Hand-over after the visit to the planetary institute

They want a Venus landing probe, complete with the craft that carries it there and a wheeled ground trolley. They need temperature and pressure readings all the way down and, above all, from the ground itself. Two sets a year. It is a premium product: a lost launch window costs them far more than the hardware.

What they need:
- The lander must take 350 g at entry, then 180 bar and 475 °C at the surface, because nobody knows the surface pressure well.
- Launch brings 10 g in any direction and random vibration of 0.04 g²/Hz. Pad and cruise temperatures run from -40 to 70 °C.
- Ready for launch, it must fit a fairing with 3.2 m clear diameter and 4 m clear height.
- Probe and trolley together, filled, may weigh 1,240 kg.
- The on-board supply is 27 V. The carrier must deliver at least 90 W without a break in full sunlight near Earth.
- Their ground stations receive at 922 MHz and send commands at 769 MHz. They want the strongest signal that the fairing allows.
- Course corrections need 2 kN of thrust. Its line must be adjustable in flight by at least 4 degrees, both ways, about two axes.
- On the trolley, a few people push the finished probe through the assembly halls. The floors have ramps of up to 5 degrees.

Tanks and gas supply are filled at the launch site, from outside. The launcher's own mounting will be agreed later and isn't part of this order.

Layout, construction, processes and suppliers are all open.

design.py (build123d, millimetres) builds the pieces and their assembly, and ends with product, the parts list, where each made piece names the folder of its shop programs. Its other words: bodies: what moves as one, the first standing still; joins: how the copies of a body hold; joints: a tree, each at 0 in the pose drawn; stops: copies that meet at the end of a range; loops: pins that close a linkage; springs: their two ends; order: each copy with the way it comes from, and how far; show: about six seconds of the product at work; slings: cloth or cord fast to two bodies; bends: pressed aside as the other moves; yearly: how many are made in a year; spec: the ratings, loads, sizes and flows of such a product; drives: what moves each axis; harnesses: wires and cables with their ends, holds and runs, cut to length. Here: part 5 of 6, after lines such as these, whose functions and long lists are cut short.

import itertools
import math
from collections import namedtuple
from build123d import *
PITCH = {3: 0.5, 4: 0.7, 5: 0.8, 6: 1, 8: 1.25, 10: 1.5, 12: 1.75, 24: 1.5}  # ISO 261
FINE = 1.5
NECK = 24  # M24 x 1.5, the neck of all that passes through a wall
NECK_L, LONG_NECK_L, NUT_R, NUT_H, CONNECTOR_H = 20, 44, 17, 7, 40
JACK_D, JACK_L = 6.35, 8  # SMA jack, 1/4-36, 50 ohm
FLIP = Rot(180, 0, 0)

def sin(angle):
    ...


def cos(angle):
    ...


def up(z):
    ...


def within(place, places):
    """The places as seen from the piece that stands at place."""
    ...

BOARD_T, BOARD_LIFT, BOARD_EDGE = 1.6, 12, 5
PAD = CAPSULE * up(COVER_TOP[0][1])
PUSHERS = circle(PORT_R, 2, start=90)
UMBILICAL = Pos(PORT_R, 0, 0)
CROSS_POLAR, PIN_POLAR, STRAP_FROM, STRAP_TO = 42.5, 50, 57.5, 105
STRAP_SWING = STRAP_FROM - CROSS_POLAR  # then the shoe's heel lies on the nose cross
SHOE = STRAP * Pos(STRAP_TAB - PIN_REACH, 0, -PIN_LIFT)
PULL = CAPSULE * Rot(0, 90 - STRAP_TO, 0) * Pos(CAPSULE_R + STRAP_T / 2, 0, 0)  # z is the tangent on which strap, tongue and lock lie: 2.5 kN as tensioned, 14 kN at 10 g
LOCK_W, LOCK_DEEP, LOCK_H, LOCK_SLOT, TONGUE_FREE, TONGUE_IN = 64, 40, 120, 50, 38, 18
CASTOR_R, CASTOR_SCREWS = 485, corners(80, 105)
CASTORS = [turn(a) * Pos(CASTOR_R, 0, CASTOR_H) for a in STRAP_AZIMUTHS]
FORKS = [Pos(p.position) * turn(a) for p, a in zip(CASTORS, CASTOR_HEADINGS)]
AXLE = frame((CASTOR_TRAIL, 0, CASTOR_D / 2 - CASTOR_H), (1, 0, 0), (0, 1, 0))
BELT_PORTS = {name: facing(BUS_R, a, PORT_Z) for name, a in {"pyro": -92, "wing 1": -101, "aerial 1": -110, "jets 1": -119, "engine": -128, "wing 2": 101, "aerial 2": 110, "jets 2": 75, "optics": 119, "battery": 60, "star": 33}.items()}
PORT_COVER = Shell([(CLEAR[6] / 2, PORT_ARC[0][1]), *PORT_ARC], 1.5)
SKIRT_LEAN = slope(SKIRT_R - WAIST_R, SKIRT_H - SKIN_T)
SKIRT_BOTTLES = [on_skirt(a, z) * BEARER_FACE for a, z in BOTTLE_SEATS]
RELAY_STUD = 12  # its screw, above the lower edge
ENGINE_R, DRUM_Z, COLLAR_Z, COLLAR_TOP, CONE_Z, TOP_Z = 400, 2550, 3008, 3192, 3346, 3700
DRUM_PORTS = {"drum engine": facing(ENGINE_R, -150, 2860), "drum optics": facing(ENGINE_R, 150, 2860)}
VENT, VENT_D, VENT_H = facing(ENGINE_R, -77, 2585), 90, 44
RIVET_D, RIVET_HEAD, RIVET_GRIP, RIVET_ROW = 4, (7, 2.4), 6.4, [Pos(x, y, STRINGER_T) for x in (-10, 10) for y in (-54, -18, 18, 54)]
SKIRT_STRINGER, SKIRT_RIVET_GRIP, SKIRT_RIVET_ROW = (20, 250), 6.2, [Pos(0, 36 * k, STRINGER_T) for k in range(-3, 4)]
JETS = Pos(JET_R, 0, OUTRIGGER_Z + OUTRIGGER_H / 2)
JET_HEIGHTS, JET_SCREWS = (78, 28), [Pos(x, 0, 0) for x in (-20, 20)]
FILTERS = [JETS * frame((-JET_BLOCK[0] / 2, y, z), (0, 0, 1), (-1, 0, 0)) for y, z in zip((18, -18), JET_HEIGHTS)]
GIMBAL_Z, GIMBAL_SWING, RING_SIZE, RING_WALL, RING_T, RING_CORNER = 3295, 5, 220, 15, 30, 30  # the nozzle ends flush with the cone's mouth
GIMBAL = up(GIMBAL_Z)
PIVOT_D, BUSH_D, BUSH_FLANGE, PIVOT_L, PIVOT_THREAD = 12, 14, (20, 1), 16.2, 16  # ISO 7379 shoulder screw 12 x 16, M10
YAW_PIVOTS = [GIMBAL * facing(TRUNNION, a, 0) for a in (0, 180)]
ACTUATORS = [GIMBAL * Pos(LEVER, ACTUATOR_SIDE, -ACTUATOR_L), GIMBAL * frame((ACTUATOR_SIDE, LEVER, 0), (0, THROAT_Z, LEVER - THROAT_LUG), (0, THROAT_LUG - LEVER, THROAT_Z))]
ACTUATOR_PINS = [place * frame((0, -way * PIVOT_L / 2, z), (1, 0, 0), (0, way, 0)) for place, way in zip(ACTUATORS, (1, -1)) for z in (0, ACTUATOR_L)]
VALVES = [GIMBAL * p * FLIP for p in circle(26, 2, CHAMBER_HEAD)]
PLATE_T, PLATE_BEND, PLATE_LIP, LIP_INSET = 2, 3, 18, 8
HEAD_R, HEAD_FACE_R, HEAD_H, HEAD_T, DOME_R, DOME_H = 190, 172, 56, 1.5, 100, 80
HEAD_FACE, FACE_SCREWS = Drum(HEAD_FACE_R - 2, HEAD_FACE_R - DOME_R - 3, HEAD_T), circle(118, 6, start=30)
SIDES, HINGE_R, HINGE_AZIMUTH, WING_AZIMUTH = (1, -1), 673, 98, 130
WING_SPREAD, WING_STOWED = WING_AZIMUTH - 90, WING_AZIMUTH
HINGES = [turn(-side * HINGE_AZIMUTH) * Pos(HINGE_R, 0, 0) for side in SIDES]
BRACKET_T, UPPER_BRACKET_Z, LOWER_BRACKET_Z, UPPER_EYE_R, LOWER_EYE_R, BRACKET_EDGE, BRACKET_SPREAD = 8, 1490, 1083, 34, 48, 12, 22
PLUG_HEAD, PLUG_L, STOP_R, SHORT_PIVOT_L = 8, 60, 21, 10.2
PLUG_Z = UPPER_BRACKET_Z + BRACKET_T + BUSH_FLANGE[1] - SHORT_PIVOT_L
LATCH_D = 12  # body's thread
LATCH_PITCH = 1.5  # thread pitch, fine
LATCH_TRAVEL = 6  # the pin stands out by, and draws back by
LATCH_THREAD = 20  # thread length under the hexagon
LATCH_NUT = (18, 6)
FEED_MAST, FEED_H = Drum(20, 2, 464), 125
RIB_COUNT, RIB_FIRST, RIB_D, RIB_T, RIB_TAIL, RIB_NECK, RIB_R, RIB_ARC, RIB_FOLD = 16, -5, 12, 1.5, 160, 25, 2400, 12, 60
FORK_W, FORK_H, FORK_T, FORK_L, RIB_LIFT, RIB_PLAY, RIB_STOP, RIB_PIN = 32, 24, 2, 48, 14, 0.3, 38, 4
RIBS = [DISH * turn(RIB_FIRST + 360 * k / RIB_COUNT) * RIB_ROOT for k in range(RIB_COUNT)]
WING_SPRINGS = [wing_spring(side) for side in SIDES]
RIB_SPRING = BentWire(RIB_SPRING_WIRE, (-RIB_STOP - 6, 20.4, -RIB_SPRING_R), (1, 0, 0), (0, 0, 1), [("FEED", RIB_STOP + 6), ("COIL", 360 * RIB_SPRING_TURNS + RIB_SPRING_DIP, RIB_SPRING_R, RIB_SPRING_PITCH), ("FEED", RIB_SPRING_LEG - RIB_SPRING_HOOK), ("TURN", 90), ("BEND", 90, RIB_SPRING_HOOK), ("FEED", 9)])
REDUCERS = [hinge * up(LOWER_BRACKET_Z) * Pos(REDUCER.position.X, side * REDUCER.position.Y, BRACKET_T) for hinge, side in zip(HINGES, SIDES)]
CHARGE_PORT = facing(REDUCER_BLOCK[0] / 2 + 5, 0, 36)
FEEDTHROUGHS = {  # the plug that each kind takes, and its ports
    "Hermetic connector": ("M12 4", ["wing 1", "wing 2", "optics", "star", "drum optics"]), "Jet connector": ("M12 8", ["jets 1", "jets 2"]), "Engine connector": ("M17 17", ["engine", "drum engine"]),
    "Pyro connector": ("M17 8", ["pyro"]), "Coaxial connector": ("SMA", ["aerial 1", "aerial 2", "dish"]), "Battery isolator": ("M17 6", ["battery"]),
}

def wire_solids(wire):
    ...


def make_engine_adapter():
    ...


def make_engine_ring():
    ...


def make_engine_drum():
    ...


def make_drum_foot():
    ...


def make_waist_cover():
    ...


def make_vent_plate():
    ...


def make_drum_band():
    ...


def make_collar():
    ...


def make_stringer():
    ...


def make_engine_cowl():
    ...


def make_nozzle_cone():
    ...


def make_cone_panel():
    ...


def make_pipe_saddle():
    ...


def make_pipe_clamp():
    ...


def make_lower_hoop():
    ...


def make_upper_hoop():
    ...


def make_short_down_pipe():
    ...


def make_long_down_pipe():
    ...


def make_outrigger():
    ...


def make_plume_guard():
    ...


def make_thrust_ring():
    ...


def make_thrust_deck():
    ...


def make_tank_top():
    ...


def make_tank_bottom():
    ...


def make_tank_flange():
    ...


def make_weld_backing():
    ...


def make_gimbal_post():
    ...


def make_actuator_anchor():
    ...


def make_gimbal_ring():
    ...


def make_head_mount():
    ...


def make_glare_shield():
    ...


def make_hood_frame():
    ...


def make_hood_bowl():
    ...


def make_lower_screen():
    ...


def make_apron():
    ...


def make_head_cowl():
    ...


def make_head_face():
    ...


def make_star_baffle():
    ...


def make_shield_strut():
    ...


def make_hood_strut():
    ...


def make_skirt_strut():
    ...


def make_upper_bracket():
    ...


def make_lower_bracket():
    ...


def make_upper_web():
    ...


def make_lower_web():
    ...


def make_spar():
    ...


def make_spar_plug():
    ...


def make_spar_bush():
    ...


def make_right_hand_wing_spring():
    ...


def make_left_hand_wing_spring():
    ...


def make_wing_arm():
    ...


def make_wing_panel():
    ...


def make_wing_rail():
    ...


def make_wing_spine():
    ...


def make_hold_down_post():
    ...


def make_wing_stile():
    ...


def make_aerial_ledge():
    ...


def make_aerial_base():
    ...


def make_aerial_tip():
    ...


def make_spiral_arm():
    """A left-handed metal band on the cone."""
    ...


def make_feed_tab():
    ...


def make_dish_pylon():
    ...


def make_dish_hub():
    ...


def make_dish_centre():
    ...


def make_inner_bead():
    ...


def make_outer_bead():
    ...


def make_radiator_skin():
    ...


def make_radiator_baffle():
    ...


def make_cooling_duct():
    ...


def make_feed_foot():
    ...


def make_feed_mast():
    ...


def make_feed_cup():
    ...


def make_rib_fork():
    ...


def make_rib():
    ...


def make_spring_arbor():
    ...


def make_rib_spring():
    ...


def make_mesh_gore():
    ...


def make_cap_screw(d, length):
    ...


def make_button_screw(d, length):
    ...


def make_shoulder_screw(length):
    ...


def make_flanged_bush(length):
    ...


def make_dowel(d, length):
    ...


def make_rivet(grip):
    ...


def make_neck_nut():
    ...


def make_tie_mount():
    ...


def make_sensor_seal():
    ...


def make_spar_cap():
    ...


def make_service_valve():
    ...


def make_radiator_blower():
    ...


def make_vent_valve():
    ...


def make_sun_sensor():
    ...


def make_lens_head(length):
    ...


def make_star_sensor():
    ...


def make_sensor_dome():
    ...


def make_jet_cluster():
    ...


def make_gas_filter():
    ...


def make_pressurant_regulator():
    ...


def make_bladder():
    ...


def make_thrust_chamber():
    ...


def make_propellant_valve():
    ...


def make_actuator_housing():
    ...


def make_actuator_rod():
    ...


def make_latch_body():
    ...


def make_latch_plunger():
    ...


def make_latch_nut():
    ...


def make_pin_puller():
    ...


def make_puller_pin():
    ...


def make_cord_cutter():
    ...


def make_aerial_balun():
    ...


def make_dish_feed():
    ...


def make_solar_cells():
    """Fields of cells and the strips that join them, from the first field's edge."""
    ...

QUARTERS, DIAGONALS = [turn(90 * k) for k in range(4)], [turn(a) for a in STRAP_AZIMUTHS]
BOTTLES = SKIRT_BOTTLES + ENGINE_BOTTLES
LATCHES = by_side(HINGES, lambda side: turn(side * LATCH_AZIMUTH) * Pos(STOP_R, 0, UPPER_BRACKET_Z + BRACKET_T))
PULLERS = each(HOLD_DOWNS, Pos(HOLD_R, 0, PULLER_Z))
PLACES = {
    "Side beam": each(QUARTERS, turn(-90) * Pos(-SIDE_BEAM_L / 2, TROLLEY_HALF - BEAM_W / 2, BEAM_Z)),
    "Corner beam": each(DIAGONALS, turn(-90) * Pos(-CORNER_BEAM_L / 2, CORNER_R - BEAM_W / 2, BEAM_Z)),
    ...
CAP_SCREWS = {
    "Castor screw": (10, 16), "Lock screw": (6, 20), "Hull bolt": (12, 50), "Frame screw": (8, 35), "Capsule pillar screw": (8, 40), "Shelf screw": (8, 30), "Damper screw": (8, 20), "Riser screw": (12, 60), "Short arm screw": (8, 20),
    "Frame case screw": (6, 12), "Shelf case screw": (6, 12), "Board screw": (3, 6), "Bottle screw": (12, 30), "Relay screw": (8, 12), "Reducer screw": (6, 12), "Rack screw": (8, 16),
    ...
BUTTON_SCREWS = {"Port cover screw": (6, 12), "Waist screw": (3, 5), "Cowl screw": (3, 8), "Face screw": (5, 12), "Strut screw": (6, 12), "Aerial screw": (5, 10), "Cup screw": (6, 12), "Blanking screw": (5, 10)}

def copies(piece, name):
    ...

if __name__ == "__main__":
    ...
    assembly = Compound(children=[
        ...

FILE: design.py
        *copies(make_cap_screw(*CAP_SCREWS["Timer cover screw"]), "Timer cover screw"),  # Timer cover screw
        *copies(make_engine_adapter(), "Engine adapter"),  # Engine adapter
        *copies(make_engine_ring(), "Engine ring"),  # Engine ring
        *copies(make_engine_drum(), "Engine drum"),  # Engine drum
        *copies(make_drum_foot(), "Drum foot"),  # Drum foot
        *copies(make_cap_screw(*CAP_SCREWS["Engine screw"]), "Engine screw"),  # Engine screw
        *copies(make_waist_cover(), "Waist cover"),  # Waist cover
        *copies(make_button_screw(*BUTTON_SCREWS["Waist screw"]), "Waist screw"),  # Waist screw
        *copies(make_vent_plate(), "Vent plate"),  # Vent plate
        *copies(make_drum_band(), "Drum band"),  # Drum band
        *copies(make_button_screw(*BUTTON_SCREWS["Blanking screw"]), "Blanking screw"),  # Blanking screw
        *copies(make_vent_valve(), "Vent valve"),  # Vent valve
        *copies(make_service_valve(), "Fuelling valve"),  # Fuelling valve
        *copies(make_service_valve(), "Pressurant valve"),  # Pressurant valve
        *copies(make_sun_sensor(), "Sun sensor"),  # Sun sensor
        *copies(make_lens_head(62), "Cruise sensor"),  # Cruise sensor
        *copies(make_lens_head(62), "Earth sensor"),  # Earth sensor
        *copies(make_neck_nut(), "Drum nut"),  # Drum nut
        *copies(make_collar(), "Collar"),  # Collar
        *copies(make_stringer(), "Stringer"),  # Stringer
        *copies(make_rivet(RIVET_GRIP), "Collar rivet"),  # Collar rivet
        *copies(make_engine_cowl(), "Engine cowl"),  # Engine cowl
        *copies(make_button_screw(*BUTTON_SCREWS["Cowl screw"]), "Cowl screw"),  # Cowl screw
        *copies(make_nozzle_cone(), "Nozzle cone"),  # Nozzle cone
        *copies(make_cone_panel(), "Cone panel"),  # Cone panel
        *copies(make_pipe_saddle(), "Pipe saddle"),  # Pipe saddle
        *copies(make_pipe_clamp(), "Pipe clamp"),  # Pipe clamp
        *copies(make_cap_screw(*CAP_SCREWS["Clamp screw"]), "Clamp screw"),  # Clamp screw
        *copies(make_lower_hoop(), "Lower hoop"),  # Lower hoop
        *copies(make_upper_hoop(), "Upper hoop"),  # Upper hoop
        *copies(make_short_down_pipe(), "Short down pipe"),  # Short down pipe
        *copies(make_long_down_pipe(), "Long down pipe"),  # Long down pipe
        *copies(make_outrigger(), "Outrigger"),  # Outrigger
        *copies(make_plume_guard(), "Plume guard"),  # Plume guard
        *copies(make_jet_cluster(), "Jet cluster"),  # Jet cluster
        *copies(make_cap_screw(*CAP_SCREWS["Jet screw"]), "Jet screw"),  # Jet screw
        *copies(make_gas_filter(), "Gas filter"),  # Gas filter
        *copies(make_thrust_ring(), "Thrust ring"),  # Thrust ring
        *copies(make_thrust_deck(), "Thrust deck"),  # Thrust deck
        *copies(make_cap_screw(*CAP_SCREWS["Thrust screw"]), "Thrust screw"),  # Thrust screw
        *copies(make_tank_flange(), "Tank flange"),  # Tank flange
        *copies(make_tank_top(), "Tank top"),  # Tank top
        *copies(make_weld_backing(), "Weld backing"),  # Weld backing
        *copies(make_tank_bottom(), "Tank bottom"),  # Tank bottom
        *copies(make_bladder(), "Bladder"),  # Bladder
        *copies(make_cap_screw(*CAP_SCREWS["Tank screw"]), "Tank screw"),  # Tank screw
        *copies(make_cap_screw(*CAP_SCREWS["Pressurant screw"]), "Pressurant screw"),  # Pressurant screw
        *copies(make_pressurant_regulator(), "Pressurant regulator"),  # Pressurant regulator
        *copies(make_neck_nut(), "Regulator nut"),  # Regulator nut
        *copies(make_gimbal_post(), "Gimbal post"),  # Gimbal post

        *copies(make_actuator_anchor(), "Actuator anchor"),  # Actuator anchor
        *copies(make_cap_screw(*CAP_SCREWS["Post screw"]), "Post screw"),  # Post screw
        *copies(make_gimbal_ring(), "Gimbal ring"),  # Gimbal ring
        *copies(make_flanged_bush(15), "Gimbal bush"),  # Gimbal bush
        *copies(make_shoulder_screw(PIVOT_L), "Gimbal pivot"),  # Gimbal pivot
        *copies(make_thrust_chamber(), "Thrust chamber"),  # Thrust chamber
        *copies(make_propellant_valve(), "Propellant valve"),  # Propellant valve
        *copies(make_actuator_housing(), "Actuator housing"),  # Actuator housing
        *copies(make_actuator_rod(), "Actuator rod"),  # Actuator rod
        *copies(make_shoulder_screw(PIVOT_L), "Actuator pin"),  # Actuator pin
        *copies(make_head_mount(), "Head mount"),  # Head mount
        *copies(make_glare_shield(), "Glare shield"),  # Glare shield
        *copies(make_star_sensor(), "Star sensor"),  # Star sensor
        *copies(make_sensor_seal(), "Sensor seal"),  # Sensor seal
        *copies(make_sensor_dome(), "Sensor dome"),  # Sensor dome
        *copies(make_cap_screw(*CAP_SCREWS["Head screw"]), "Head screw"),  # Head screw
        *copies(make_head_cowl(), "Head cowl"),  # Head cowl
        *copies(make_head_face(), "Head face"),  # Head face
        *copies(make_button_screw(*BUTTON_SCREWS["Face screw"]), "Face screw"),  # Face screw
        *copies(make_star_baffle(), "Star baffle"),  # Star baffle
        *copies(make_lens_head(30), "Star head"),  # Star head
        *copies(make_neck_nut(), "Star head nut"),  # Star head nut
        *copies(make_hood_frame(), "Hood frame"),  # Hood frame
        *copies(make_hood_bowl(), "Hood bowl"),  # Hood bowl
        *copies(make_lower_screen(), "Lower screen"),  # Lower screen
        *copies(make_apron(), "Apron"),  # Apron
        *copies(make_rivet(2 * PLATE_T), "Plate rivet"),  # Plate rivet
        *copies(make_shield_strut(), "Shield strut"),  # Shield strut
        *copies(make_skirt_strut(), "Skirt strut"),  # Skirt strut
        *copies(make_hood_strut(), "Hood strut"),  # Hood strut
        *copies(make_button_screw(*BUTTON_SCREWS["Strut screw"]), "Strut screw"),  # Strut screw
        *copies(make_upper_bracket(), "Upper bracket"),  # Upper bracket
        *copies(make_lower_bracket(), "Lower bracket"),  # Lower bracket
        *copies(make_upper_web(), "Upper web"),  # Upper web
        *copies(make_lower_web(), "Lower web"),  # Lower web
        *copies(make_flanged_bush(9), "Hinge bush"),  # Hinge bush
        *copies(make_spar_bush(), "Spar bush"),  # Spar bush
        *copies(make_spar(), "Spar"),  # Spar
        *copies(make_spar_plug(), "Spar plug"),  # Spar plug
        *copies(make_shoulder_screw(SHORT_PIVOT_L), "Wing pivot"),  # Wing pivot
        *copies(make_dowel(6, 24), "Wing stop pin"),  # Wing stop pin
        *copies(make_right_hand_wing_spring(), "Right-hand wing spring"),  # Right-hand wing spring
        *copies(make_left_hand_wing_spring(), "Left-hand wing spring"),  # Left-hand wing spring
        *copies(make_latch_body(), "Latch body"),  # Latch body
        *copies(make_latch_plunger(), "Latch pin"),  # Latch pin
        *copies(make_latch_nut(), "Latch nut"),  # Latch nut
        *copies(make_pin_puller(), "Pin puller"),  # Pin puller
        *copies(make_puller_pin(), "Puller pin"),  # Puller pin
        *copies(make_wing_arm(), "Wing arm"),  # Wing arm
        *copies(make_cap_screw(*CAP_SCREWS["Arm screw"]), "Arm screw"),  # Arm screw
        *copies(make_cap_screw(*CAP_SCREWS["Short arm screw"]), "Short arm screw"),  # Short arm screw
        *copies(make_spar_cap(), "Spar cap"),  # Spar cap
        *copies(make_tie_mount(), "Spar tie mount"),  # Spar tie mount
        *copies(make_wing_panel(), "Wing panel"),  # Wing panel
        *copies(make_wing_rail(), "Wing rail"),  # Wing rail
        *copies(make_wing_spine(), "Wing spine"),  # Wing spine
        *copies(make_wing_stile(), "Wing stile"),  # Wing stile
        *copies(make_solar_cells(), "Solar cells"),  # Solar cells
        *copies(make_hold_down_post(), "Hold-down post"),  # Hold-down post
        *copies(make_cap_screw(*CAP_SCREWS["Hold-down screw"]), "Hold-down screw"),  # Hold-down screw
        *copies(make_aerial_ledge(), "Aerial ledge"),  # Aerial ledge
        *copies(make_aerial_base(), "Aerial base"),  # Aerial base
        *copies(make_aerial_tip(), "Aerial tip"),  # Aerial tip
        *copies(make_spiral_arm(), "Spiral arm"),  # Spiral arm
        *copies(make_feed_tab(), "Feed tab"),  # Feed tab
        *copies(make_aerial_balun(), "Aerial balun"),  # Aerial balun
        *copies(make_neck_nut(), "Balun nut"),  # Balun nut
        *copies(make_button_screw(*BUTTON_SCREWS["Aerial screw"]), "Aerial screw"),  # Aerial screw
        *copies(make_dish_pylon(), "Dish pylon"),  # Dish pylon
        *copies(make_dish_hub(), "Dish hub"),  # Dish hub
        *copies(make_dish_centre(), "Dish centre"),  # Dish centre
        *copies(make_inner_bead(), "Inner bead"),  # Inner bead
        *copies(make_outer_bead(), "Outer bead"),  # Outer bead
        *copies(make_radiator_skin(), "Radiator skin"),  # Radiator skin
        *copies(make_radiator_baffle(), "Radiator baffle"),  # Radiator baffle
        *copies(make_cooling_duct(), "Cooling duct"),  # Cooling duct
        *copies(make_radiator_blower(), "Radiator blower"),  # Radiator blower
        *copies(make_feed_foot(), "Feed foot"),  # Feed foot
        *copies(make_cap_screw(*CAP_SCREWS["Hub screw"]), "Hub screw"),  # Hub screw
        *copies(make_feed_mast(), "Feed mast"),  # Feed mast
        *copies(make_dish_feed(), "Dish feed"),  # Dish feed
        *copies(make_feed_cup(), "Feed cup"),  # Feed cup
        *copies(make_button_screw(*BUTTON_SCREWS["Cup screw"]), "Cup screw"),  # Cup screw
        *copies(make_rib_fork(), "Rib fork"),  # Rib fork
        *copies(make_rib(), "Rib"),  # Rib
        *copies(make_dowel(RIB_PIN, FORK_W), "Rib pivot"),  # Rib pivot
        *copies(make_dowel(RIB_PIN, FORK_W), "Rib stop pin"),  # Rib stop pin
        *copies(make_spring_arbor(), "Spring arbor"),  # Spring arbor
        *copies(make_rib_spring(), "Rib spring"),  # Rib spring
        *copies(make_mesh_gore(), "Mesh gore"),  # Mesh gore
        *copies(make_cord_cutter(), "Cord cutter"),  # Cord cutter
    ])


# ---------------------------------------------------------------- the product
def made(material, finish, *names, **more):
    return {name: {"folder": name.lower().replace(" ", "_").replace("-", "_"), "material": material, "finish": finish, **more} for name in names}


def thread(d, place, length, male=False, start=0, pitch=None):
    """A thread that runs down the place's z axis."""
    return {"male": male, "d": d, "pitch": pitch or PITCH[d], "from": at(place * up(-start)), "to": at(place * up(-length))}


def unit(name, finish, grams, *threads, **more):
    return {"bought": name, "finish": finish, "grams": grams, **({"threads": list(threads)} if threads else {}), **more}


def at(place):
    return [round(v, 4) + 0 for v in place.position]


def way(place, direction=(0, 0, 1)):
    return [round(v, 7) + 0 for v in (place * Pos(*direction)).position - place.position]


ALLOY, BAR_ALLOY, TUBE_ALLOY, TITANIUM, STAINLESS = "aluminium 5052-H32", "aluminium 6061-T6", "aluminium 6063-T6", "titanium grade 2", "stainless steel 304"
WHITE, BLACK, DARK, GREY, BRIGHT, STEEL = "#e6e3d8 paint", "#101010 paint", "#2b2b28 paint", "#8d938c paint", "aluminium", "stainless steel"
SHORT_NECK, LONG_NECK = thread(NECK, Pos(), NECK_L, True), thread(NECK, Pos(), LONG_NECK_L, True)
RELAY_THREAD = thread(8, Pos(0, RELAY_STUD - 8, 0) * FLIP, 12)
SHOULDER_THREAD = thread(10, Pos(), PIVOT_THREAD, True, 3)
CASTOR = "heavy-duty swivel castor 150 x 50 with brake, 900 kg"
PYRO_LOCK = "pyrotechnic strap lock 40 kN, two cartridges 27 V"
PUSHER = "pyrotechnic pusher 5 kN, 27 V"
ACTUATOR = "linear actuator 27 V 40 W, 450 N, 26 mm/s, stroke 30, self-locking screw, potentiometer"
LATCH = "index plunger M12x1.5, pin 6, travel 6, with rest position"
PULLER = "pyrotechnic pin puller M12x1.5, pin 6, travel 6, 27 V"

PIECES = {
    **made("mild steel S235", "#1c1e20 paint", "Side beam", "Corner beam", "Platform", "Castor pad", "Cradle ring", "Gusset"),
    **made(STAINLESS, STEEL, "Cradle rim", "Nose cross", "Cross lug", "Strap", "Strap shoe", "Strap end", "Guide pin"),
    **made("bakelite", WHITE, "Lower heat shield", "Upper heat shield", "Parachute lid"),  # fibre-filled phenolic ablator
    **made("bakelite", "#5a3a22 plastic", "Nose ablator"),
    **made("phenolic laminate", "#5a3a22 plastic", "Guide bush"),
    **made("foam", "#c9b27c plastic", "Lower insulation", "Upper insulation", "Bay floor"),
    **made(TITANIUM, STEEL, "Pressure hull", "Hull cover", "Parachute bay", "Frame ledge", "Tank flange", "Tank top", "Tank bottom", "Weld backing", "Bottle neck", "Bottle base", "Bottle cap"),
    **made("copper", "copper", "Hull gasket", "Hull spacer"),
    **made("FR4", "green", "Commutator board", "Timer board"),  # coated, and potted in the capsule
    **made("aluminium 7075-T6", BRIGHT, "Capsule frame", "Capsule shelf"),
    **made(ALLOY, BRIGHT, "Radiator baffle", "Skirt", "Seat", "Lock rib", "Hold-down fork", "Skirt stringer", "Bottle bearer", "Lock longeron", "Deck stay", "Guard doubler", "Lower dome", "Spigot", "Lifting eye", "Port cover", "Rack ring", "Lower deck", "Upper deck", "Timer cover", "Engine adapter", "Engine ring",
           "Drum foot", "Collar", "Stringer", "Pipe saddle", "Plume guard", "Thrust ring", "Thrust deck", "Head cowl", "Upper bracket", "Lower bracket", "Upper web", "Lower web", "Wing arm", "Dish pylon", "Dish hub", "Feed foot", "Feed cup"),
    **made(ALLOY, WHITE, "Lower barrel", "Belt", "Closure ring", "Closure band", "Upper barrel", "Upper dome", "Engine drum", "Nozzle cone", "Wing panel", "Aerial ledge", "Dish centre", "Radiator skin", "Drum band", "Boss plug"),
    **made(ALLOY, DARK, "Engine cowl", "Cone panel"),
    **made(ALLOY, BLACK, "Waist cover", "Vent plate", "Glare shield", "Head face", "Star baffle", "Hood frame", "Hood bowl", "Lower screen", "Apron"),
    **made(BAR_ALLOY, BRIGHT, "Capsule pillar", "Capsule mast", "Rack pillar", "Rack mast", "Pipe clamp", "Gimbal post", "Actuator anchor", "Gimbal ring", "Spar plug", "Hold-down post", "Rib"),
    **made(BAR_ALLOY, BLACK, "Small hood", "Large hood", "Head mount", "Shield strut", "Skirt strut", "Hood strut"),
    **made(BAR_ALLOY, WHITE, "Hull boss"),
    **made(TUBE_ALLOY, BRIGHT, "Bottle guard", "Lower hoop", "Upper hoop", "Short down pipe", "Long down pipe", "Outrigger", "Spar", "Cooling duct", "Feed mast", "Rib fork"),
    **made(TUBE_ALLOY, WHITE, "Wing rail", "Wing spine", "Wing stile", "Inner bead", "Outer bead"),
    **made("acetal (POM)", "white plastic", "Spring arbor"),
    **made("phosphor bronze", "bronze", "Spar bush"),
    **made("stainless spring steel 301", STEEL, "Right-hand wing spring", "Left-hand wing spring", "Rib spring"),
    **made("PA12", "white plastic", "Aerial base", "Aerial tip"),
    **made("brass C260", BLACK, "Spiral arm", flexible=True),
    **made("brass C260", "brass", "Feed tab"),
    **made("fabric", "#8a7b5e translucent", "Mesh gore", flexible=True),  # knitted wire
    **{name: {"bought": f"ISO4762 M{d}x{length}", "finish": STEEL} for name, (d, length) in CAP_SCREWS.items()},
    **{name: {"bought": f"ISO7380 M{d}x{length}", "finish": STEEL} for name, (d, length) in BUTTON_SCREWS.items()},
    "Tongue nut": {"bought": "ISO4032 M12", "finish": STEEL},
    "Closure screw": {"bought": "ISO10642 M8x18", "finish": STEEL},
    "Strap pin": unit("hardened dowel pin 6 x 24, m6, ISO 8734 A", "steel", 5),  # it takes the strap's whole pull
    **{name: {"bought": f"ISO2338 {size}"} for name, size in {"Hull dowel": "6x40", "Wing stop pin": "6x24", "Rib pivot": "4x32", "Rib stop pin": "4x32"}.items()},
    "Collar rivet": {"bought": f"RIVET {RIVET_D}x{RIVET_GRIP}", "finish": BRIGHT},
    "Skirt rivet": {"bought": f"RIVET {RIVET_D}x{SKIRT_RIVET_GRIP}", "finish": BRIGHT},
    "Plate rivet": {"bought": f"RIVET {RIVET_D}x{2 * PLATE_T}", "finish": BRIGHT},
    **{name: unit("thin nut M24x1.5, stainless", STEEL, 18, thread(NECK, FLIP, NUT_H)) for name in ("Hull nut", "Drum nut", "Regulator nut", "Balun nut", "Star head nut")},
    **{name: unit("shoulder screw 12 x 16, M10, ISO 7379, 12.9", "blackened steel", 38, SHOULDER_THREAD) for name in ("Gimbal pivot", "Actuator pin")},
    "Wing pivot": unit("shoulder screw 12 x 10, M10, ISO 7379, 12.9", STEEL, 33, SHOULDER_THREAD),
    "Spar cap": unit("tube plug 60 x 3, PA6", "grey plastic", 18),
    "Gimbal bush": unit("flanged plain bush 12 x 14 x 15, flange 20, plastic", "dark grey plastic", 1),
    "Hinge bush": unit("flanged plain bush 12 x 14 x 9, flange 20, plastic", "dark grey plastic", 1),
    "Board standoff": unit("hexagon standoff M3 x 12, male-female", "brass", 2, thread(3, Pos(), 6, True), thread(3, up(BOARD_LIFT), 7)),
    **{name: unit("bonded cable tie mount 20 x 20, PEEK", "#d8d2bd plastic", 2) for name in PLACES if name.endswith("tie mount")},
    "Closure seal": unit("O-ring 1010 x 5.3, EPDM", "black rubber", 80, material="rubber EPDM"),
    "Port seal": unit("O-ring 30 x 3.5, EPDM", "black rubber", 1, material="rubber EPDM"),
    "Sensor seal": unit("O-ring 77 x 3.5, EPDM", "black rubber", 3, material="rubber EPDM"),
    "Hull seal": unit("hollow metal sealing ring 860 x 1.6, silvered Inconel", STEEL, 25),
    "Cover seal": unit("hollow metal sealing ring 33 x 3.5, silvered Inconel", STEEL, 3),
    "Cradle liner": unit("self-adhesive rubber strip 15 x 2, NR", "black rubber", 18, material="rubber NR"),
    "Pressure inlet": unit("pressure inlet with isolating diaphragm, 180 bar", STEEL, 300, LONG_NECK),
    "Cushion": unit("rubber pad 50, silicone", "black rubber", 60, material="silicone"),
    "Castor plate": unit(CASTOR, DARK, 1900),
    "Castor fork": unit(CASTOR, DARK, 1500),
    "Castor wheel": unit(CASTOR, "black plastic", 1700),
    "Fan": unit("gas circulation fan 120, 27 V 8 W", "black plastic", 304),
    "Radiator blower": unit("duct blower 40, 3.5 l/s at 300 Pa, 27 V 6 W", "black plastic", 30),
    "Strap lock": unit(PYRO_LOCK, STEEL, 1700),
    "Lock tongue": unit(PYRO_LOCK, STEEL, 190, thread(12, Pos(), TONGUE_FREE + TONGUE_IN, True, 24)),
    "Swing damper": unit("pendulum swing damper", GREY, 15000),
    "Capsule battery": unit("lead-zinc battery 27 V 20 Ah, fused", GREY, 15000),
    "Heat store": unit("lithium nitrate heat store with fan 27 V 5 W", BRIGHT, 9000),
    "Capsule transmitter": unit("transmitter 922 MHz 20 W, 27 V", GREY, 7000),
    "Radio altimeter": unit("radio altimeter 27 V 15 W", GREY, 4000),
    "Barometer": unit("aneroid barometer block 0 to 180 bar absolute, 27 V", GREY, 4000),
    "Capsule antenna": unit("ceramic-cased helical antenna 922 MHz", "white ceramic", 1100, LONG_NECK),
    "Altimeter aerial": unit("altimeter aerial on a spring-tape boom 0.6 m, in its can", STEEL, 500, LONG_NECK),
    "Entry switch": unit("latching acceleration switch 50 g, two changeover poles, 27 V 5 A", GREY, 400),
    "Thermometer": unit("platinum resistance thermometer probe -200 to 540 C", STEEL, 280, LONG_NECK),
    "Umbilical socket": unit("hermetic lift-off connector, socket", STEEL, 520, LONG_NECK),
    "Umbilical plug": unit("hermetic lift-off connector, plug on bellows, floats 4 each way", STEEL, 700, SHORT_NECK),
    "Lid pusher": unit(PUSHER, STEEL, 450, LONG_NECK),
    "Pusher rod": unit(PUSHER, STEEL, 70),
    "Parachute pack": unit("glass-fibre parachute 2.5 m2 with reefing cord, packed", "#d9d2b8 fabric", 9000),
    "Arming box": unit("sealed arming relay box with safing plug, two channels, 27 V 10 A", BRIGHT, 520, RELAY_THREAD),
    "Relay box": unit("sealed firing relay box, three channels, 27 V 10 A", BRIGHT, 500, RELAY_THREAD),
    "Gas reducer": unit("nitrogen reducer to 6 bar with manifold and relief valve, inlet rated 320 bar", "chrome", 1500, thread(12, CHARGE_PORT, 14)),
    "Charge valve": unit("charging valve M12 for 200 bar, with burst disc 285 bar", "chrome", 110, thread(12, Pos(), 10, True)),
    "Pressurant valve": unit("charging valve M24 for 200 bar, with burst disc 285 bar", STEEL, 260, SHORT_NECK),
    "Fuelling valve": unit("propellant fill and drain valve M24, capped", STEEL, 260, SHORT_NECK),
    "Particle counter": unit("gas-discharge particle counter 27 V", BLACK, 350, LONG_NECK),
    "Ion trap": unit("hemispherical ion trap 27 V", "chrome", 600, SHORT_NECK),
    "Fill valve": unit("nitrogen fill valve M24", STEEL, 300, SHORT_NECK, thread(6, up(PORT_COVER.line[0][1]), 13)),
    **{name: unit(f"hermetic feedthrough M24, {plug} socket at both ends", BLACK, 220, SHORT_NECK) for name, (plug, _) in FEEDTHROUGHS.items() if name.endswith("connector")},
    "Battery isolator": unit("hermetic feedthrough M24, M17 6 socket, with two-link flight plug 27 V 14 A", BLACK, 280, SHORT_NECK),
    "Buffer battery": unit("nickel-metal hydride battery 27 V 42 Ah, 22 cells, fused, with thermistor", GREY, 36000),
    "Transmitter": unit("transmitter 922 MHz 40 W, 27 V", GREY, 22000),
    "Receiver": unit("command receiver 769 MHz, 27 V 8 W", GREY, 19000),
    "Gyro unit": unit("three-axis gyro unit 27 V 60 W", GREY, 28000),
    "Attitude computer": unit("attitude control unit 27 V 25 W", GREY, 20000),
    "Charge regulator": unit("solar charge regulator 27 V 10 A, with thermistor input", GREY, 18000),
    "Telemetry unit": unit("telemetry unit with tape store 27 V 20 W", GREY, 20000),
    "Science unit": unit("cosmic ray and plasma electronics 27 V 10 W", GREY, 17000),
    "Vent valve": unit("vent valve with baffle disc", STEEL, 500, SHORT_NECK),
    "Sun sensor": unit("Sun sensor 27 V", "chrome", 1200, SHORT_NECK),
    "Earth sensor": unit("Earth sensor 27 V", BLACK, 600, SHORT_NECK),
    "Cruise sensor": unit("wide-angle Sun sensor 27 V", BLACK, 600, SHORT_NECK),
    "Star head": unit("star tracker head 27 V", BLACK, 400, SHORT_NECK),
    "Star sensor": unit("Sun and star sensor 27 V 15 W", BLACK, 6000, *[thread(5, p * up(HEAD_H), 12) for p in FACE_SCREWS]),
    "Sensor dome": unit("silvered quartz dome 200", "chrome", 600, material="glass"),
    "Jet cluster": unit("cold gas jet block, six solenoid valves 27 V 5 W", STEEL, 4500, *[thread(6, p * FLIP, 12) for p in JET_SCREWS], *[thread(12, p, 14) for p in within(JETS, FILTERS)]),
    "Gas filter": unit("gas filter with elbow union M12", BLACK, 300, thread(12, Pos(), 10, True)),
    "Bladder": unit("metal foil expulsion bladder 15 l, empty", BRIGHT, 650),  # the 30 kg of propellant go in at the launch site
    "Pressurant regulator": unit("pressure regulator to 20 bar with start, check and relief valves, inlet rated 320 bar", STEEL, 2200, LONG_NECK),
    "Thrust chamber": unit("KDU-414 thrust chamber 2 kN", STEEL, 9500, *[thread(10, p, 20) for p in within(GIMBAL, [*YAW_PIVOTS, ACTUATOR_PINS[3]])], *[thread(12, p, 16) for p in within(GIMBAL, VALVES)]),
    "Propellant valve": unit("solenoid propellant valve 27 V 16 W", STEEL, 500, thread(12, Pos(), 12, True)),
    "Actuator housing": unit(ACTUATOR, GREY, 900),
    "Actuator rod": unit(ACTUATOR, STEEL, 150),
    "Latch body": unit(LATCH, "zinc steel", 16, thread(LATCH_D, Pos(), LATCH_THREAD, True, 1, LATCH_PITCH)),
    "Latch pin": unit(LATCH, "black", 16),
    "Latch nut": unit("thin nut M12x1.5, stainless", STEEL, 8, thread(LATCH_D, FLIP, LATCH_NUT[1], pitch=FINE)),
    "Pin puller": unit(PULLER, STEEL, 70, thread(LATCH_D, Pos(), BRACKET_T, True, pitch=FINE)),
    "Puller pin": unit(PULLER, STEEL, 6),
    "Cord cutter": unit("pyrotechnic cord cutter 27 V", STEEL, 50),
    "Solar cells": unit("silicon solar cell blanket 32 V 60 W", "#14161f plastic", 1400),  # dark silicon under glass
    "Aerial balun": unit("coaxial balun 769 to 922 MHz", "brass", 450, SHORT_NECK),
    "Dish feed": unit("coaxial dish feed 922 MHz", BRIGHT, 1500, SHORT_NECK, thread(6, up(FEED_MAST.height + FEED_H), 13)),
}


def every(*names):
    return [f"{name}-{k + 1}" for name in names for k in range(len(PLACES[name]))]


def share(k, count, *names):
    """Of each piece, the copies that belong to the k-th of so many like groups."""
    return [copy for name in names for i, copy in enumerate(every(name)) if i * count // len(PLACES[name]) == k]


def joined(kind, base, *names):
    """Joins the copies of each piece to those of base, shared out in turn."""
    return [[copy, host, kind] for k, host in enumerate(every(base)) for copy in share(k, len(PLACES[base]), *names)]


JOINS = [  # welds are TIG, and gas-tight on hulls, tanks, bottles and pipes
    *joined("weld", "Platform", "Side beam", "Corner beam", "Cradle ring", "Gusset"),
    *joined("weld", "Corner beam", "Castor pad", "Side beam"),
    *joined("weld", "Cradle ring", "Cradle rim"),
    *joined("rests", "Platform", "Nose cross"),  # until the straps draw it against the nose; in flight it drifts off with them
    *joined("weld", "Nose cross", "Cross lug"),
    *[[pin, lug, "press"] for lug, pin, _ in joined("press", "Strap pin", "Cross lug")],
    *joined("weld", "Strap", "Strap shoe", "Strap end"),
    *joined("glue", "Strap end", "Lock tongue", "Tongue nut"),  # locking compound, which sets once the strap is tensioned
    *joined("glue", "Cradle rim", "Cradle liner"),
    *[["Lower heat shield-1", liner, "rests"] for liner in every("Cradle liner")],
    *joined("glue", "Lower insulation", "Lower heat shield", "Nose ablator", "Pressure hull"),
    *joined("glue", "Lower heat shield", "Nose ablator"),
    *joined("glue", "Hull cover", "Bay floor"),
    *joined("glue", "Upper heat shield", "Lower heat shield", "Upper insulation", "Guide bush"),
    *joined("weld", "Pressure hull", "Frame ledge"),
    *joined("press", "Pressure hull", "Hull dowel"),
    *joined("weld", "Hull cover", "Parachute bay"),
    *joined("glue", "Parachute lid", "Pusher rod"),  # the lid also draws the canopy out by a lanyard
    *joined("weld", "Skirt", "Seat", "Lower dome", "Lock rib", "Hold-down fork", "Bottle bearer", "Lock longeron", "Skirt strut", "Upper bracket", "Upper web", "Dish pylon"),
    *joined("weld", "Seat", "Lock rib", "Hold-down fork", "Lower bracket", "Lower web", "Dish pylon"),
    *joined("weld", "Bottle guard", "Guard doubler"),
    *[[doubler, wall, "weld"] for doubler, wall in zip(every("Guard doubler"), every("Skirt", "Seat"))],
    *joined("glue", "Seat", "Cushion"),
    *joined("weld", "Upper bracket", "Upper web"),
    *joined("weld", "Lower bracket", "Lower web"),
    *joined("press", "Upper bracket", "Hinge bush"),
    *joined("glue", "Upper bracket", "Latch body", "Latch nut"),  # locking compound
    *joined("glue", "Lower bracket", "Spar bush"),
    *joined("weld", "Bottle base", "Bottle neck", "Bottle cap"),
    *joined("weld", "Lower barrel", "Lower dome", "Belt", "Rack ring", "Cooling duct"),
    *joined("weld", "Belt", "Spigot"),
    *joined("glue", "Belt", "Small hood", "Large hood"),  # bedded gas-tight in sealant
    *joined("glue", "Closure ring", "Closure band"),  # on peelable tape
    *joined("weld", "Upper barrel", "Closure ring", "Upper dome", "Head mount", "Shield strut"),
    *joined("weld", "Upper dome", "Hull boss", "Boss plug", "Lifting eye", "Engine adapter"),
    *joined("weld", "Engine adapter", "Engine ring"),
    *joined("weld", "Engine drum", "Drum band", "Drum foot", "Thrust ring", "Collar", "Outrigger", "Hood strut"),
    *joined("weld", "Waist cover", "Plume guard"),
    *joined("weld", "Engine cowl", "Nozzle cone", "Pipe saddle"),
    *joined("glue", "Nozzle cone", "Cone panel"),
    *joined("weld", "Lower hoop", "Short down pipe"),
    *joined("weld", "Upper hoop", "Long down pipe"),
    *joined("weld", "Tank top", "Tank flange", "Weld backing", "Tank bottom"),
    *joined("glue", "Tank flange", "Bladder"),  # its foil neck is welded round the outlet
    *[[f"Gimbal bush-{k + 1}", host, "press"] for k, host in enumerate([*every("Gimbal post"), "Gimbal ring-1", "Gimbal ring-1"])],
    *joined("glue", "Capsule shelf", "Shelf tie mount"),
    *joined("glue", "Upper deck", "Deck tie mount"),
    *joined("glue", "Engine drum", "Drum tie mount"),
    *joined("glue", "Spar", "Spar tie mount", "Spar cap"),
    *joined("glue", "Thrust deck", "Thrust tie mount"),
    *[[copy, f"{host}-1", "glue"] for copy, host in zip(every("Hull tie mount"), 2 * ["Lower barrel", "Lower barrel", "Upper barrel", "Upper barrel", "Engine drum", "Collar"])],
    *joined("glue", "Star sensor", "Sensor dome"),
    *joined("weld", "Glare shield", "Star baffle"),
    *joined("weld", "Hood frame", "Hood bowl"),
    *joined("press", "Spar plug", "Wing stop pin"),
    *joined("weld", "Wing panel", "Wing arm", "Wing rail", "Wing spine", "Wing stile", "Aerial ledge"),
    *joined("glue", "Wing panel", "Solar cells"),
    *joined("glue", "Aerial base", "Aerial tip", "Spiral arm"),
    *joined("glue", "Aerial tip", "Spiral arm"),
    *joined("solder", "Spiral arm", "Feed tab"),
    *joined("solder", "Aerial balun", "Feed tab"),
    *joined("weld", "Dish hub", "Dish pylon"),
    *joined("weld", "Dish centre", "Radiator skin", "Radiator baffle", "Inner bead", "Outer bead", "Rib fork", "Cooling duct"),  # the skin has a gas-tight fillet at its outer and its inner edge
    ["Radiator blower-1", "Cooling duct-1", "glue"],
    *joined("glue", "Dish centre", "Cord cutter"),
    *joined("press", "Rib fork", "Rib pivot", "Rib stop pin"),
    *[[f"Mesh gore-{k + 1}", f"Rib-{(k + edge) % RIB_COUNT + 1}", "glue"] for k in range(RIB_COUNT) for edge in (0, 1)],  # laced, and the lacing bonded
]

NAMES = list(PLACES)
WING_PIECES = ["Spar", "Spar plug", "Wing pivot", "Wing stop pin", *NAMES[NAMES.index("Wing arm"):NAMES.index("Dish pylon")]]
MOVING = {
    **{f"castor {k + 1}": [f"Castor fork-{k + 1}"] for k in range(4)},
    **{f"wheel {k + 1}": [f"Castor wheel-{k + 1}"] for k in range(4)},
    **{f"strap {k + 1}": share(k, 4, "Strap", "Strap shoe", "Strap end", "Lock tongue", "Tongue nut") for k in range(4)},
    "lid": every("Parachute lid", "Pusher rod"),
    **{f"wing {k + 1}": share(k, 2, *WING_PIECES) for k in range(2)},
    **{f"latch {k + 1}": [f"Latch pin-{k + 1}"] for k in range(2)},
    **{f"puller {k + 1}": [f"Puller pin-{k + 1}"] for k in range(2)},
    **{f"rib {k + 1}": [f"Rib-{k + 1}", f"Mesh gore-{k + 1}"] for k in range(RIB_COUNT)},
    "gimbal ring": ["Gimbal ring-1", "Gimbal pivot-1", "Gimbal pivot-2", "Gimbal bush-3", "Gimbal bush-4", "Actuator pin-2", "Actuator pin-3"],
    "chamber": ["Thrust chamber-1", "Gimbal pivot-3", "Gimbal pivot-4", "Actuator pin-4", *every("Propellant valve")],
    **{f"{axis} {part}": [f"Actuator {part}-{k + 1}"] for k, axis in enumerate(("pitch", "yaw")) for part in ("housing", "rod")},
}
CARRIER = [copy for copy in every("Strap lock", "Lock screw", "Umbilical plug", *NAMES[NAMES.index("Skirt"):]) + share(1, 2, "Board standoff", "Board screw") if not any(copy in body for body in MOVING.values())]


def joint(name, kind, on, moves, place, axis=(0, 0, 1), **more):
    return {"name": name, "type": kind, "on": on, "moves": moves, "at": at(place), "axis": way(place, axis), **more}


STRAPS_OPEN = {f"strap {k + 1}": STRAP_SWING for k in range(4)}
SEPARATION, LID_THROW = 500, 180
JOINTS = [
    *[joint(f"castor {k + 1}", "hinge", "capsule", f"castor {k + 1}", p) for k, p in enumerate(FORKS)],
    *[joint(f"wheel {k + 1}", "hinge", f"castor {k + 1}", f"wheel {k + 1}", p * AXLE) for k, p in enumerate(FORKS)],
    *[joint(f"strap {k + 1}", "hinge", "capsule", f"strap {k + 1}", p * SHOE, (0, 1, 0), range=[0, STRAP_SWING], holds_by=share(k, 4, "Strap lock", "Lock tongue")) for k, p in enumerate(DIAGONALS)],  # the strips spring out further
    joint("separation", "slide", "capsule", "carrier", PAD * UMBILICAL, range=[0, SEPARATION], comes_out=True, after=STRAPS_OPEN, holds_by="load"),  # free flight once the umbilical parts
    joint("lid", "slide", "capsule", "lid", PAD * PUSHERS[0], range=[0, LID_THROW], comes_out=True, after={**STRAPS_OPEN, "separation": SEPARATION}, holds_by="load"),  # the pushers' shear pins hold it until their gas moves it
    *[joint(f"wing {k + 1}", "hinge", "carrier", f"wing {k + 1}", HINGES[k] * up(PLUG_Z), (0, 0, side), range=[0, WING_STOWED]) for k, side in enumerate(SIDES)],
    *[joint(f"latch {k + 1}", "slide", "carrier", f"latch {k + 1}", p, (0, 0, -1), range=[0, LATCH_TRAVEL], after={f"wing {k + 1}": WING_SPREAD}, holds_by=share(k, 2, "Latch body", "Latch pin")) for k, p in enumerate(LATCHES)],
    *[joint(f"puller {k + 1}", "slide", "carrier", f"puller {k + 1}", p, (0, 0, -1), range=[0, LATCH_TRAVEL], after={f"wing {k + 1}": WING_STOWED}, holds_by=share(k, 2, "Pin puller", "Puller pin")) for k, p in enumerate(PULLERS)],
    *[joint(f"rib {k + 1}", "hinge", "carrier", f"rib {k + 1}", p, (0, 1, 0), range=[0, RIB_FOLD]) for k, p in enumerate(RIBS)],
    joint("pitch", "hinge", "carrier", "gimbal ring", GIMBAL, (0, 1, 0), range=[-GIMBAL_SWING, GIMBAL_SWING]),
    joint("yaw", "hinge", "gimbal ring", "chamber", GIMBAL, (1, 0, 0), range=[-GIMBAL_SWING, GIMBAL_SWING]),
    joint("pitch housing", "hinge", "carrier", "pitch housing", ACTUATOR_PINS[0]),
    joint("yaw housing", "hinge", "gimbal ring", "yaw housing", ACTUATOR_PINS[2]),
    *[joint(f"{axis} rod", "slide", f"{axis} housing", f"{axis} rod", p) for axis, p in zip(("pitch", "yaw"), ACTUATORS)],
]
STOPS = [
    *[{"joint": f"strap {k + 1}", "at": STRAP_SWING, "between": [f"Strap shoe-{k + 1}", "Nose cross-1"]} for k in range(4)],
    *[{"joint": f"strap {k + 1}", "at": 0, "between": share(k, 4, "Lock tongue", "Strap lock")} for k in range(4)],
    {"joint": "separation", "at": 0, "between": ["Cushion-1", "Upper heat shield-1"]},
    {"joint": "lid", "at": 0, "between": ["Parachute lid-1", "Upper heat shield-1"]},
    *[{"joint": f"wing {k + 1}", "at": angle, "between": share(k, 2, *pair)} for k in range(2) for angle, pair in ((0, ("Wing stop pin", "Upper bracket")), (WING_STOWED, ("Hold-down post", "Hold-down fork")))],
    *[{"joint": f"rib {k + 1}", "at": angle, "between": [f"Rib-{k + 1}", f"{stop}-{k + 1}"]} for k in range(RIB_COUNT) for angle, stop in ((0, "Rib stop pin"), (RIB_FOLD, "Rib fork"))],
]


def spring(copy, place, wire, body):
    return {"copy": copy, "from": ["carrier", at(place * Pos(wire.start))], "to": [body, at(place * Pos(wire_solids(wire)[1]))]}


SPRINGS = [
    *[spring(f"{name}-1", PLACES[name][0], WING_SPRINGS[k], f"wing {k + 1}") for k, name in enumerate(("Right-hand wing spring", "Left-hand wing spring"))],
    *[spring(f"Rib spring-{k + 1}", p, RIB_SPRING, f"rib {k + 1}") for k, p in enumerate(RIBS)],
]


def named(what):
    return every(what) if isinstance(what, str) else what


def place_of(copy):
    name, number = copy.rsplit("-", 1)
    return PLACES[name][int(number) - 1]


def feedthrough(key):
    """The copy that stands in a port."""
    return next(f"{name}-{keys.index(key) + 1}" for name, (_, keys) in FEEDTHROUGHS.items() if key in keys)


def put(what, direction=(0, 0, 1), travel=60, singly=False):
    """Steps for a piece's copies; direction is in each copy's own frame. Copies that come the same way share a step."""
    steps = {}
    for copy in named(what):
        side = way(place_of(copy), direction)
        steps.setdefault(copy if singly else tuple(side), {"put": [], "from": side, "travel": travel})["put"].append(copy)
    return list(steps.values())


def round_corner(name, inward, rise):
    """Steps for screws and nuts that come up or down to their level, and then go straight in."""
    return [{"put": [copy], "path": [way(place_of(copy), (0, 0, inward)), [0, 0, rise]]} for copy in every(name)]


def put_units(*names, direction=(0, 0, 1), travel=60):
    count = len(PLACES[names[0]])
    return [{"put": share(k, count, *names), "from": way(PLACES[names[0]][k], direction), "travel": travel} for k in range(count)]


def group(name, first, steps, direction=(0, 0, 1), travel=60):
    """Builds a group aside on its first copy, and brings it from that copy's direction."""
    return [{"group": name, "steps": [{"put": [first]}, *steps]}, {"put": ["@" + name], "from": way(place_of(first), direction), "travel": travel}]


X, Y, Z, BELOW = (1, 0, 0), (0, 1, 0), (0, 0, 1), (0, 0, -1)


def bottle(k):
    built, fitted = group(f"bottle {k}", f"Bottle neck-{k}", [*put([f"Bottle base-{k}"]), *put([f"Bottle cap-{k}"], BELOW)])
    return [built, {"put": fitted["put"], "path": [way(BOTTLES[k - 1], (0, 0, 5)), way(BOTTLES[k - 1], (0, 60 * sin(SKIRT_LEAN), 60 * cos(SKIRT_LEAN)))]}]


def tank(k):
    return group(f"tank {k}", f"Tank flange-{k}", [*put([f"Tank top-{k}"]), *put([f"Weld backing-{k}"]), *put([f"Bladder-{k}"], travel=170), *put([f"Tank bottom-{k}"], BELOW, 170)])


def wing(k):
    def own(name):
        return share(k, 2, name)

    aerial = group(f"aerial {k + 1}", *own("Aerial base"), [*put(own("Aerial balun"), travel=320), *put(own("Balun nut")), *put(own("Aerial tip"), travel=300),
                                                          *put(own("Feed tab")), *put(own("Spiral arm"), travel=560)])
    panel = [*put(own("Wing stile"), BELOW), *put(own("Wing rail"), BELOW), *put(own("Wing spine"), BELOW), *put(own("Wing arm"), (0, 0, -SIDES[k])), *put(own("Aerial ledge"), (0, -1, 0)),
             *put(own("Solar cells")), *put(own("Hold-down post")), *put(own("Hold-down screw"), travel=80), *aerial, *put(own("Aerial screw"))]
    return [*put(own("Hinge bush")), *put(own("Spar bush"), travel=20), *put(("Right-hand wing spring", "Left-hand wing spring")[k], travel=90),
            *group(f"spar {k + 1}", *own("Spar"), [*put(own("Spar plug")), *put(own("Wing stop pin"))], BELOW, 440), *put(own("Wing pivot")),
            *group(f"panel {k + 1}", *own("Wing panel"), panel, X), *put(own("Arm screw"), travel=80), *put(own("Short arm screw"), travel=80), *put(own("Spar cap"), BELOW), *put(own("Spar tie mount"))]


def latch(k):
    steps = [{"put": share(k, 2, "Latch body", "Latch pin")}, *put(share(k, 2, "Latch nut"), BELOW)]
    return [{"group": f"latch {k + 1}", "steps": steps}, {"put": [f"@latch {k + 1}"], "from": list(Z), "travel": 60}]


def rib(k):
    return [*put([f"Rib-{k}"], travel=30), *group(f"rib spring {k}", f"Rib spring-{k}", put([f"Spring arbor-{k}"])), *put([f"Rib pivot-{k}", f"Rib stop pin-{k}"], travel=36)]


def strap(k):
    lock = [{"group": f"lock {k + 1}", "steps": [{"put": share(k, 4, "Strap lock", "Lock tongue")}, *put([f"Tongue nut-{k + 1}"], BELOW)]}, {"put": [f"@lock {k + 1}"], "from": way(DIAGONALS[k] * PULL), "travel": 60}]
    steps = [*put([f"Strap-{k + 1}"], (-cos(STRAP_TO - STRAP_FROM), 0, -sin(STRAP_TO - STRAP_FROM))), *put([f"Strap shoe-{k + 1}"], BELOW), *lock]
    built, fitted = group(f"strap {k + 1}", f"Strap end-{k + 1}", steps)
    return [built, {"put": fitted["put"], "path": [way(DIAGONALS[k] * PULL, (10, 0, 0)), way(DIAGONALS[k], (18, 0, -10)), way(DIAGONALS[k], (212, 0, 0)), [0, 0, TOP_Z]]}]


TROLLEY_ORDER = [
    {"put": ["Platform-1"]}, *put("Side beam", BELOW), *put("Corner beam", BELOW), *put("Castor pad", BELOW), *put("Cradle ring"), *put("Gusset", Y, 120), *put("Cradle rim"), *put("Cradle liner"),
    *put_units("Castor plate", "Castor fork", "Castor wheel", direction=BELOW),
    *[{"put": [copy], "path": [[0, 0, -16.5], way(p, 3 * q.position)]} for copy, (p, q) in zip(every("Castor screw"), itertools.product(CASTORS, CASTOR_SCREWS))],
    *group("cross", "Nose cross-1", put("Cross lug", (0, -1, 0)), travel=250),
]
CAPSULE_RACK_ORDER = [
    *put("Capsule pillar"), *put("Capsule mast"), *put("Capsule pillar screw"), *put("Swing damper"), *put("Damper screw"), *put("Capsule battery"), *put("Heat store"), *put("Frame case screw"),
    *put("Capsule shelf", travel=200), *put("Shelf screw"), *put("Capsule transmitter"), *put("Radio altimeter"), *put("Barometer"), *put("Entry switch"), *put("Shelf case screw", travel=200),
    *put(share(0, 2, "Board standoff")), *put("Commutator board"), *put(share(0, 2, "Board screw")), *put("Shelf tie mount", travel=200),
]
CAPSULE_ORDER = [
    *put("Frame ledge", travel=220), *put("Hull dowel"), *group("capsule rack", "Capsule frame-1", CAPSULE_RACK_ORDER, travel=330), *put("Frame screw", travel=270), *put(every("Hull gasket", "Hull seal", "Hull spacer"), travel=280, singly=True),
    *group("cover", "Hull cover-1", [*put("Parachute bay", travel=120), *put("Cover seal"), *put("Capsule antenna"), *put("Altimeter aerial"), *put("Thermometer"), *put("Pressure inlet"), *put("Umbilical socket"), *put_units("Lid pusher", "Pusher rod"), *put("Bay floor", travel=230)], BELOW, 280), *put("Hull bolt"),
    *put("Lower insulation", BELOW, 480), *put("Nose ablator", BELOW, 280), *put("Lower heat shield", BELOW, 530), *put("Upper insulation", travel=560), *put("Upper heat shield", travel=560), *put("Guide bush"),
]
RACK_ORDER = [
    *put("Rack pillar"), *put("Rack mast"), *put("Rack pillar screw"), *put("Buffer battery"), *put("Transmitter"), *put("Receiver"), *put("Low case screw"), *put("Fan"), *put("Fan screw"), *put("Case tie mount"),
]
UPPER_RACK_ORDER = [  # once the plugs of floor and belt are in; the loom's upper branches are led through the deck's middle
    *group("upper deck", "Upper deck-1", put("Deck tie mount"), travel=240), *put("Deck screw"), *put("Deck stay"), *put("Stay screw"),
    *put(every("Gyro unit", "Attitude computer", "Charge regulator", "Telemetry unit", "Science unit")), *put("Tall case screw"),
    *put(share(1, 2, "Board standoff")), *put("Timer board"), *put(share(1, 2, "Board screw")),
]
UPPER_HULL_ORDER = [
    *put("Closure ring", BELOW), *put("Upper dome"), *put("Head mount"), *put("Shield strut"), *put("Boss plug"), *put("Hull boss"), *put("Lifting eye", Y), *put("Engine adapter", travel=120), *put("Engine ring"), *put(every("Port seal")[-1:]), *put("Ion trap"), *put(["Hull nut-4"]),
]
GIMBAL_ORDER = [
    *put(share(1, 2, "Gimbal bush"), travel=20), *put("Thrust chamber", travel=100), *put(share(1, 2, "Gimbal pivot")), *put("Propellant valve"),
    put_units("Actuator housing", "Actuator rod", direction=(0, -1, 0))[1], *put(share(1, 2, "Actuator pin")),
]
THRUST_ORDER = [
    *put("Thrust tie mount"), *put("Gimbal post", Y), *put("Actuator anchor", Y), *put("Post screw"), *put("Pressurant regulator"), *put("Regulator nut"), *tank(1), *tank(2), *put("Tank screw"), *bottle(6), *bottle(7), *put("Pressurant screw"),
    *put(share(0, 2, "Gimbal bush"), travel=20), *group("gimbal", "Gimbal ring-1", GIMBAL_ORDER, travel=200), *put(share(0, 2, "Gimbal pivot")),
    put_units("Actuator housing", "Actuator rod", direction=X)[0], *put(share(0, 2, "Actuator pin")),
]
COWL_ORDER = [
    *put("Nozzle cone"), *put("Pipe saddle"), *put("Cone panel"), *put("Lower hoop", travel=480), *put("Upper hoop", travel=440), *put("Short down pipe", X), *put("Long down pipe", X), *put("Pipe clamp"), *put("Clamp screw"),
]

SHIELD_ORDER = [*put("Star baffle"), *group("hood", "Hood frame-1", put("Hood bowl", BELOW), BELOW), *put("Lower screen", BELOW), *put("Apron", BELOW), *put("Plate rivet"), *put("Star head"), *put("Star head nut")]
CARRIER_ORDER = [
    *put("Bottle bearer", BELOW), *put("Lock longeron", Y), *put("Seat", BELOW), *put("Lock rib", X), *put("Hold-down fork", X), *put("Dish pylon", X), *put("Dish hub"), *put("Upper bracket", X), *put("Upper web", X), *put("Lower bracket", X), *put("Lower web", X), *put("Guard doubler"), *put("Bottle guard", X), *put("Skirt strut"),
    *put("Skirt stringer", BELOW), *put("Skirt rivet"), *put("Guide pin"), *put("Guide screw"), *put("Lower dome", travel=100), *put("Lower barrel"), *put("Rack ring", travel=220), *put("Belt"), *put("Spigot"), *put("Cooling duct"),
    *group("dish", "Dish centre-1", [*put("Radiator baffle", Y), *put("Radiator skin", travel=300), *put("Inner bead", BELOW, 150), *put("Outer bead", BELOW, 180), *put("Rib fork")]), *put("Radiator blower", BELOW), *put("Feed foot"), *put("Hub screw"), *put("Feed mast"), *put("Dish feed", travel=500), *put("Feed cup", travel=80), *put("Cup screw"),
    *put("Cushion", BELOW), *put(every("Port seal")[:-3]), *put("Umbilical plug"), *put([feedthrough(key) for key in (*BELT_PORTS, "dish")]), *put("Fill valve"), *put(every("Hull nut")[:3]), *put("Port cover"), *put("Port cover screw"),
    *[{"put": [copy], "from": way(p, (0, -side, 0)), "travel": 250} for copy, p, side in zip(every("Gas reducer"), REDUCERS, SIDES)], *put("Reducer screw", travel=150), *put("Charge valve", travel=12), *[step for k in range(len(SKIRT_BOTTLES)) for step in bottle(k + 1)], *round_corner("Bottle screw", 150, -320), *put("Arming box"), *put("Relay box"), *put("Relay screw", travel=14),
    *group("rack", "Lower deck-1", RACK_ORDER, travel=400), *put("Rack screw"), *put("Small hood"), *put("Large hood"), *put(every("Port seal")[-3:-1]), *put("Particle counter", travel=90),
    *UPPER_RACK_ORDER, *put("Timer cover"), *put("Timer cover screw"), *put("Closure seal", travel=400, singly=True),
    *group("upper hull", "Upper barrel-1", UPPER_HULL_ORDER, travel=420), *put("Closure screw"), *put("Closure band", Y, 100),
    *group("drum", "Engine drum-1", [*put("Drum band", BELOW, 160), *put("Drum foot", BELOW), *put("Thrust ring"), *put("Collar"), *put("Outrigger", X), *put("Hood strut"), *put("Stringer", BELOW), *put("Collar rivet")]), *put("Engine screw"),
    *put([feedthrough(key) for key in DRUM_PORTS]), *put("Vent plate", way(VENT)), *put(every("Vent valve", "Fuelling valve", "Pressurant valve", "Sun sensor", "Cruise sensor", "Earth sensor", "Blanking screw")), *round_corner("Drum nut", 100, 650),
    *round_corner("Drum tie mount", 100, 650), *put("Jet cluster"), *put("Jet screw"), *put("Gas filter", travel=12), *group("engine", "Thrust deck-1", THRUST_ORDER, travel=580), *put("Thrust screw"),
    *group("waist cover", "Waist cover-1", put("Plume guard", X), (0, -1, 0), 280), *put("Waist screw"), *group("cowl", "Engine cowl-1", COWL_ORDER, travel=940), *put("Cowl screw"),
    *group("shields", "Glare shield-1", SHIELD_ORDER), *put("Strut screw"),
    *group("star sensor", "Star sensor-1", put("Sensor seal", BELOW, 140), travel=160), *put("Head screw", travel=80), *put("Sensor dome"), *put("Head cowl", travel=140), *put("Head face", travel=90), *put("Face screw"),
    *put("Hull tie mount"), *[step for k in range(RIB_COUNT) for step in rib(k + 1)], *put("Mesh gore"), *put("Cord cutter"), *wing(0), *wing(1), *put_units("Pin puller", "Puller pin"), *latch(0), *latch(1),
]
ORDER = [
    *TROLLEY_ORDER, *group("capsule", "Pressure hull-1", CAPSULE_ORDER, travel=250),  # hoisted by eye bolts in the risers' four M12 holes
    *put("Parachute pack", travel=240), *put("Riser screw", travel=120), *put("Parachute lid", travel=120), *group("carrier", "Skirt-1", CARRIER_ORDER, travel=300),
    *[step for k in range(4) for step in strap(k)], *put("Strap pin", travel=26), *round_corner("Lock screw", 200, -60),
]


# ---------------------------------------------------------------- wiring
# Rails: two solar wings (32 V, 2 A each) -> charge regulator (108 W) -> F3 -> 27 V bus -> timer board, one fuse a branch; 5 V, 0.1 A from its U2.
#   Two fused batteries (10 A each) reach the bus through the links of the flight plug; on the ground it is out, and the ground supply takes its socket.
#   Their hydride cells bear little overcharge: each has a thermistor from pin 3 to its minus, and the regulator (pin 5) falls back to a trickle as either warms.
#   Cruise, 88 W: attitude 25, telemetry 20, science 10 and receiver 8 (J6), small sensors 7 (J7, J8), capsule 3 (J9), fan and blower 14 (Q2, J10), board 1.
#   Sessions only: gyros and star sensors 76 W (Q21, J4), transmitter 108 W (Q23, J5). Two hours take 330 of the batteries' 2270 Wh, which 17 hours of Sun put back.
#   The capsule has two batteries of its own (27 V, 8 A), trickle-charged through the umbilical.
# Data: RS-485 at 9600 baud on twisted pairs, in no cable that feeds a motor or valve.
# Gimbal motors: bridges U5 and U6 (2 A); their potentiometers: filtered, to ADC0 and ADC1; J15 and the engine looms.
# Jets: Q3 to Q5 for one cluster's three directions, Q6 to Q8 for the other's, through J11, J12 and the jet looms.
# Engine: J13 -> safing plug -> enabling relay (Q13) -> back to F15 -> start valve (Q14) and propellant valves (Q1), each on a switch of its own.
# Cartridges (2 A each for 20 ms): J13 -> safing plug -> arming relay (Q12) -> firing relays, one at a time: Q9 for the first cartridge of each strap lock (8 A),
#   Q10 for the second ones, Q11 for the wings' pin pullers and the dish's cord cutter (6 A). The last lock loses 1.2 V.
# Commutator: Q2 wakes transmitters, gauges, fans and the lid's branch. Lid pushers (4 A): Q2 -> J6 -> entry switch -> pushers -> entry switch -> Q1.
#   The switch cuts both their leads and shorts them until the entry's 50 g trip it.
# The actuators' screws lock themselves, and a craft in flight has no stop button; on the ground the safing plug and the flight plug are drawn out.
def end(on, by, place=Pos()):
    """place: the socket's mouth, in the frame of the copy that it is on."""
    place = place * up(JACK_L * (by == "SMA"))
    return {"on": on, "by": by, "at": at(place_of(on) * place), "out": way(place_of(on) * place), **({"keyed": f"labelled {on}"} if by[0].isupper() else {})}
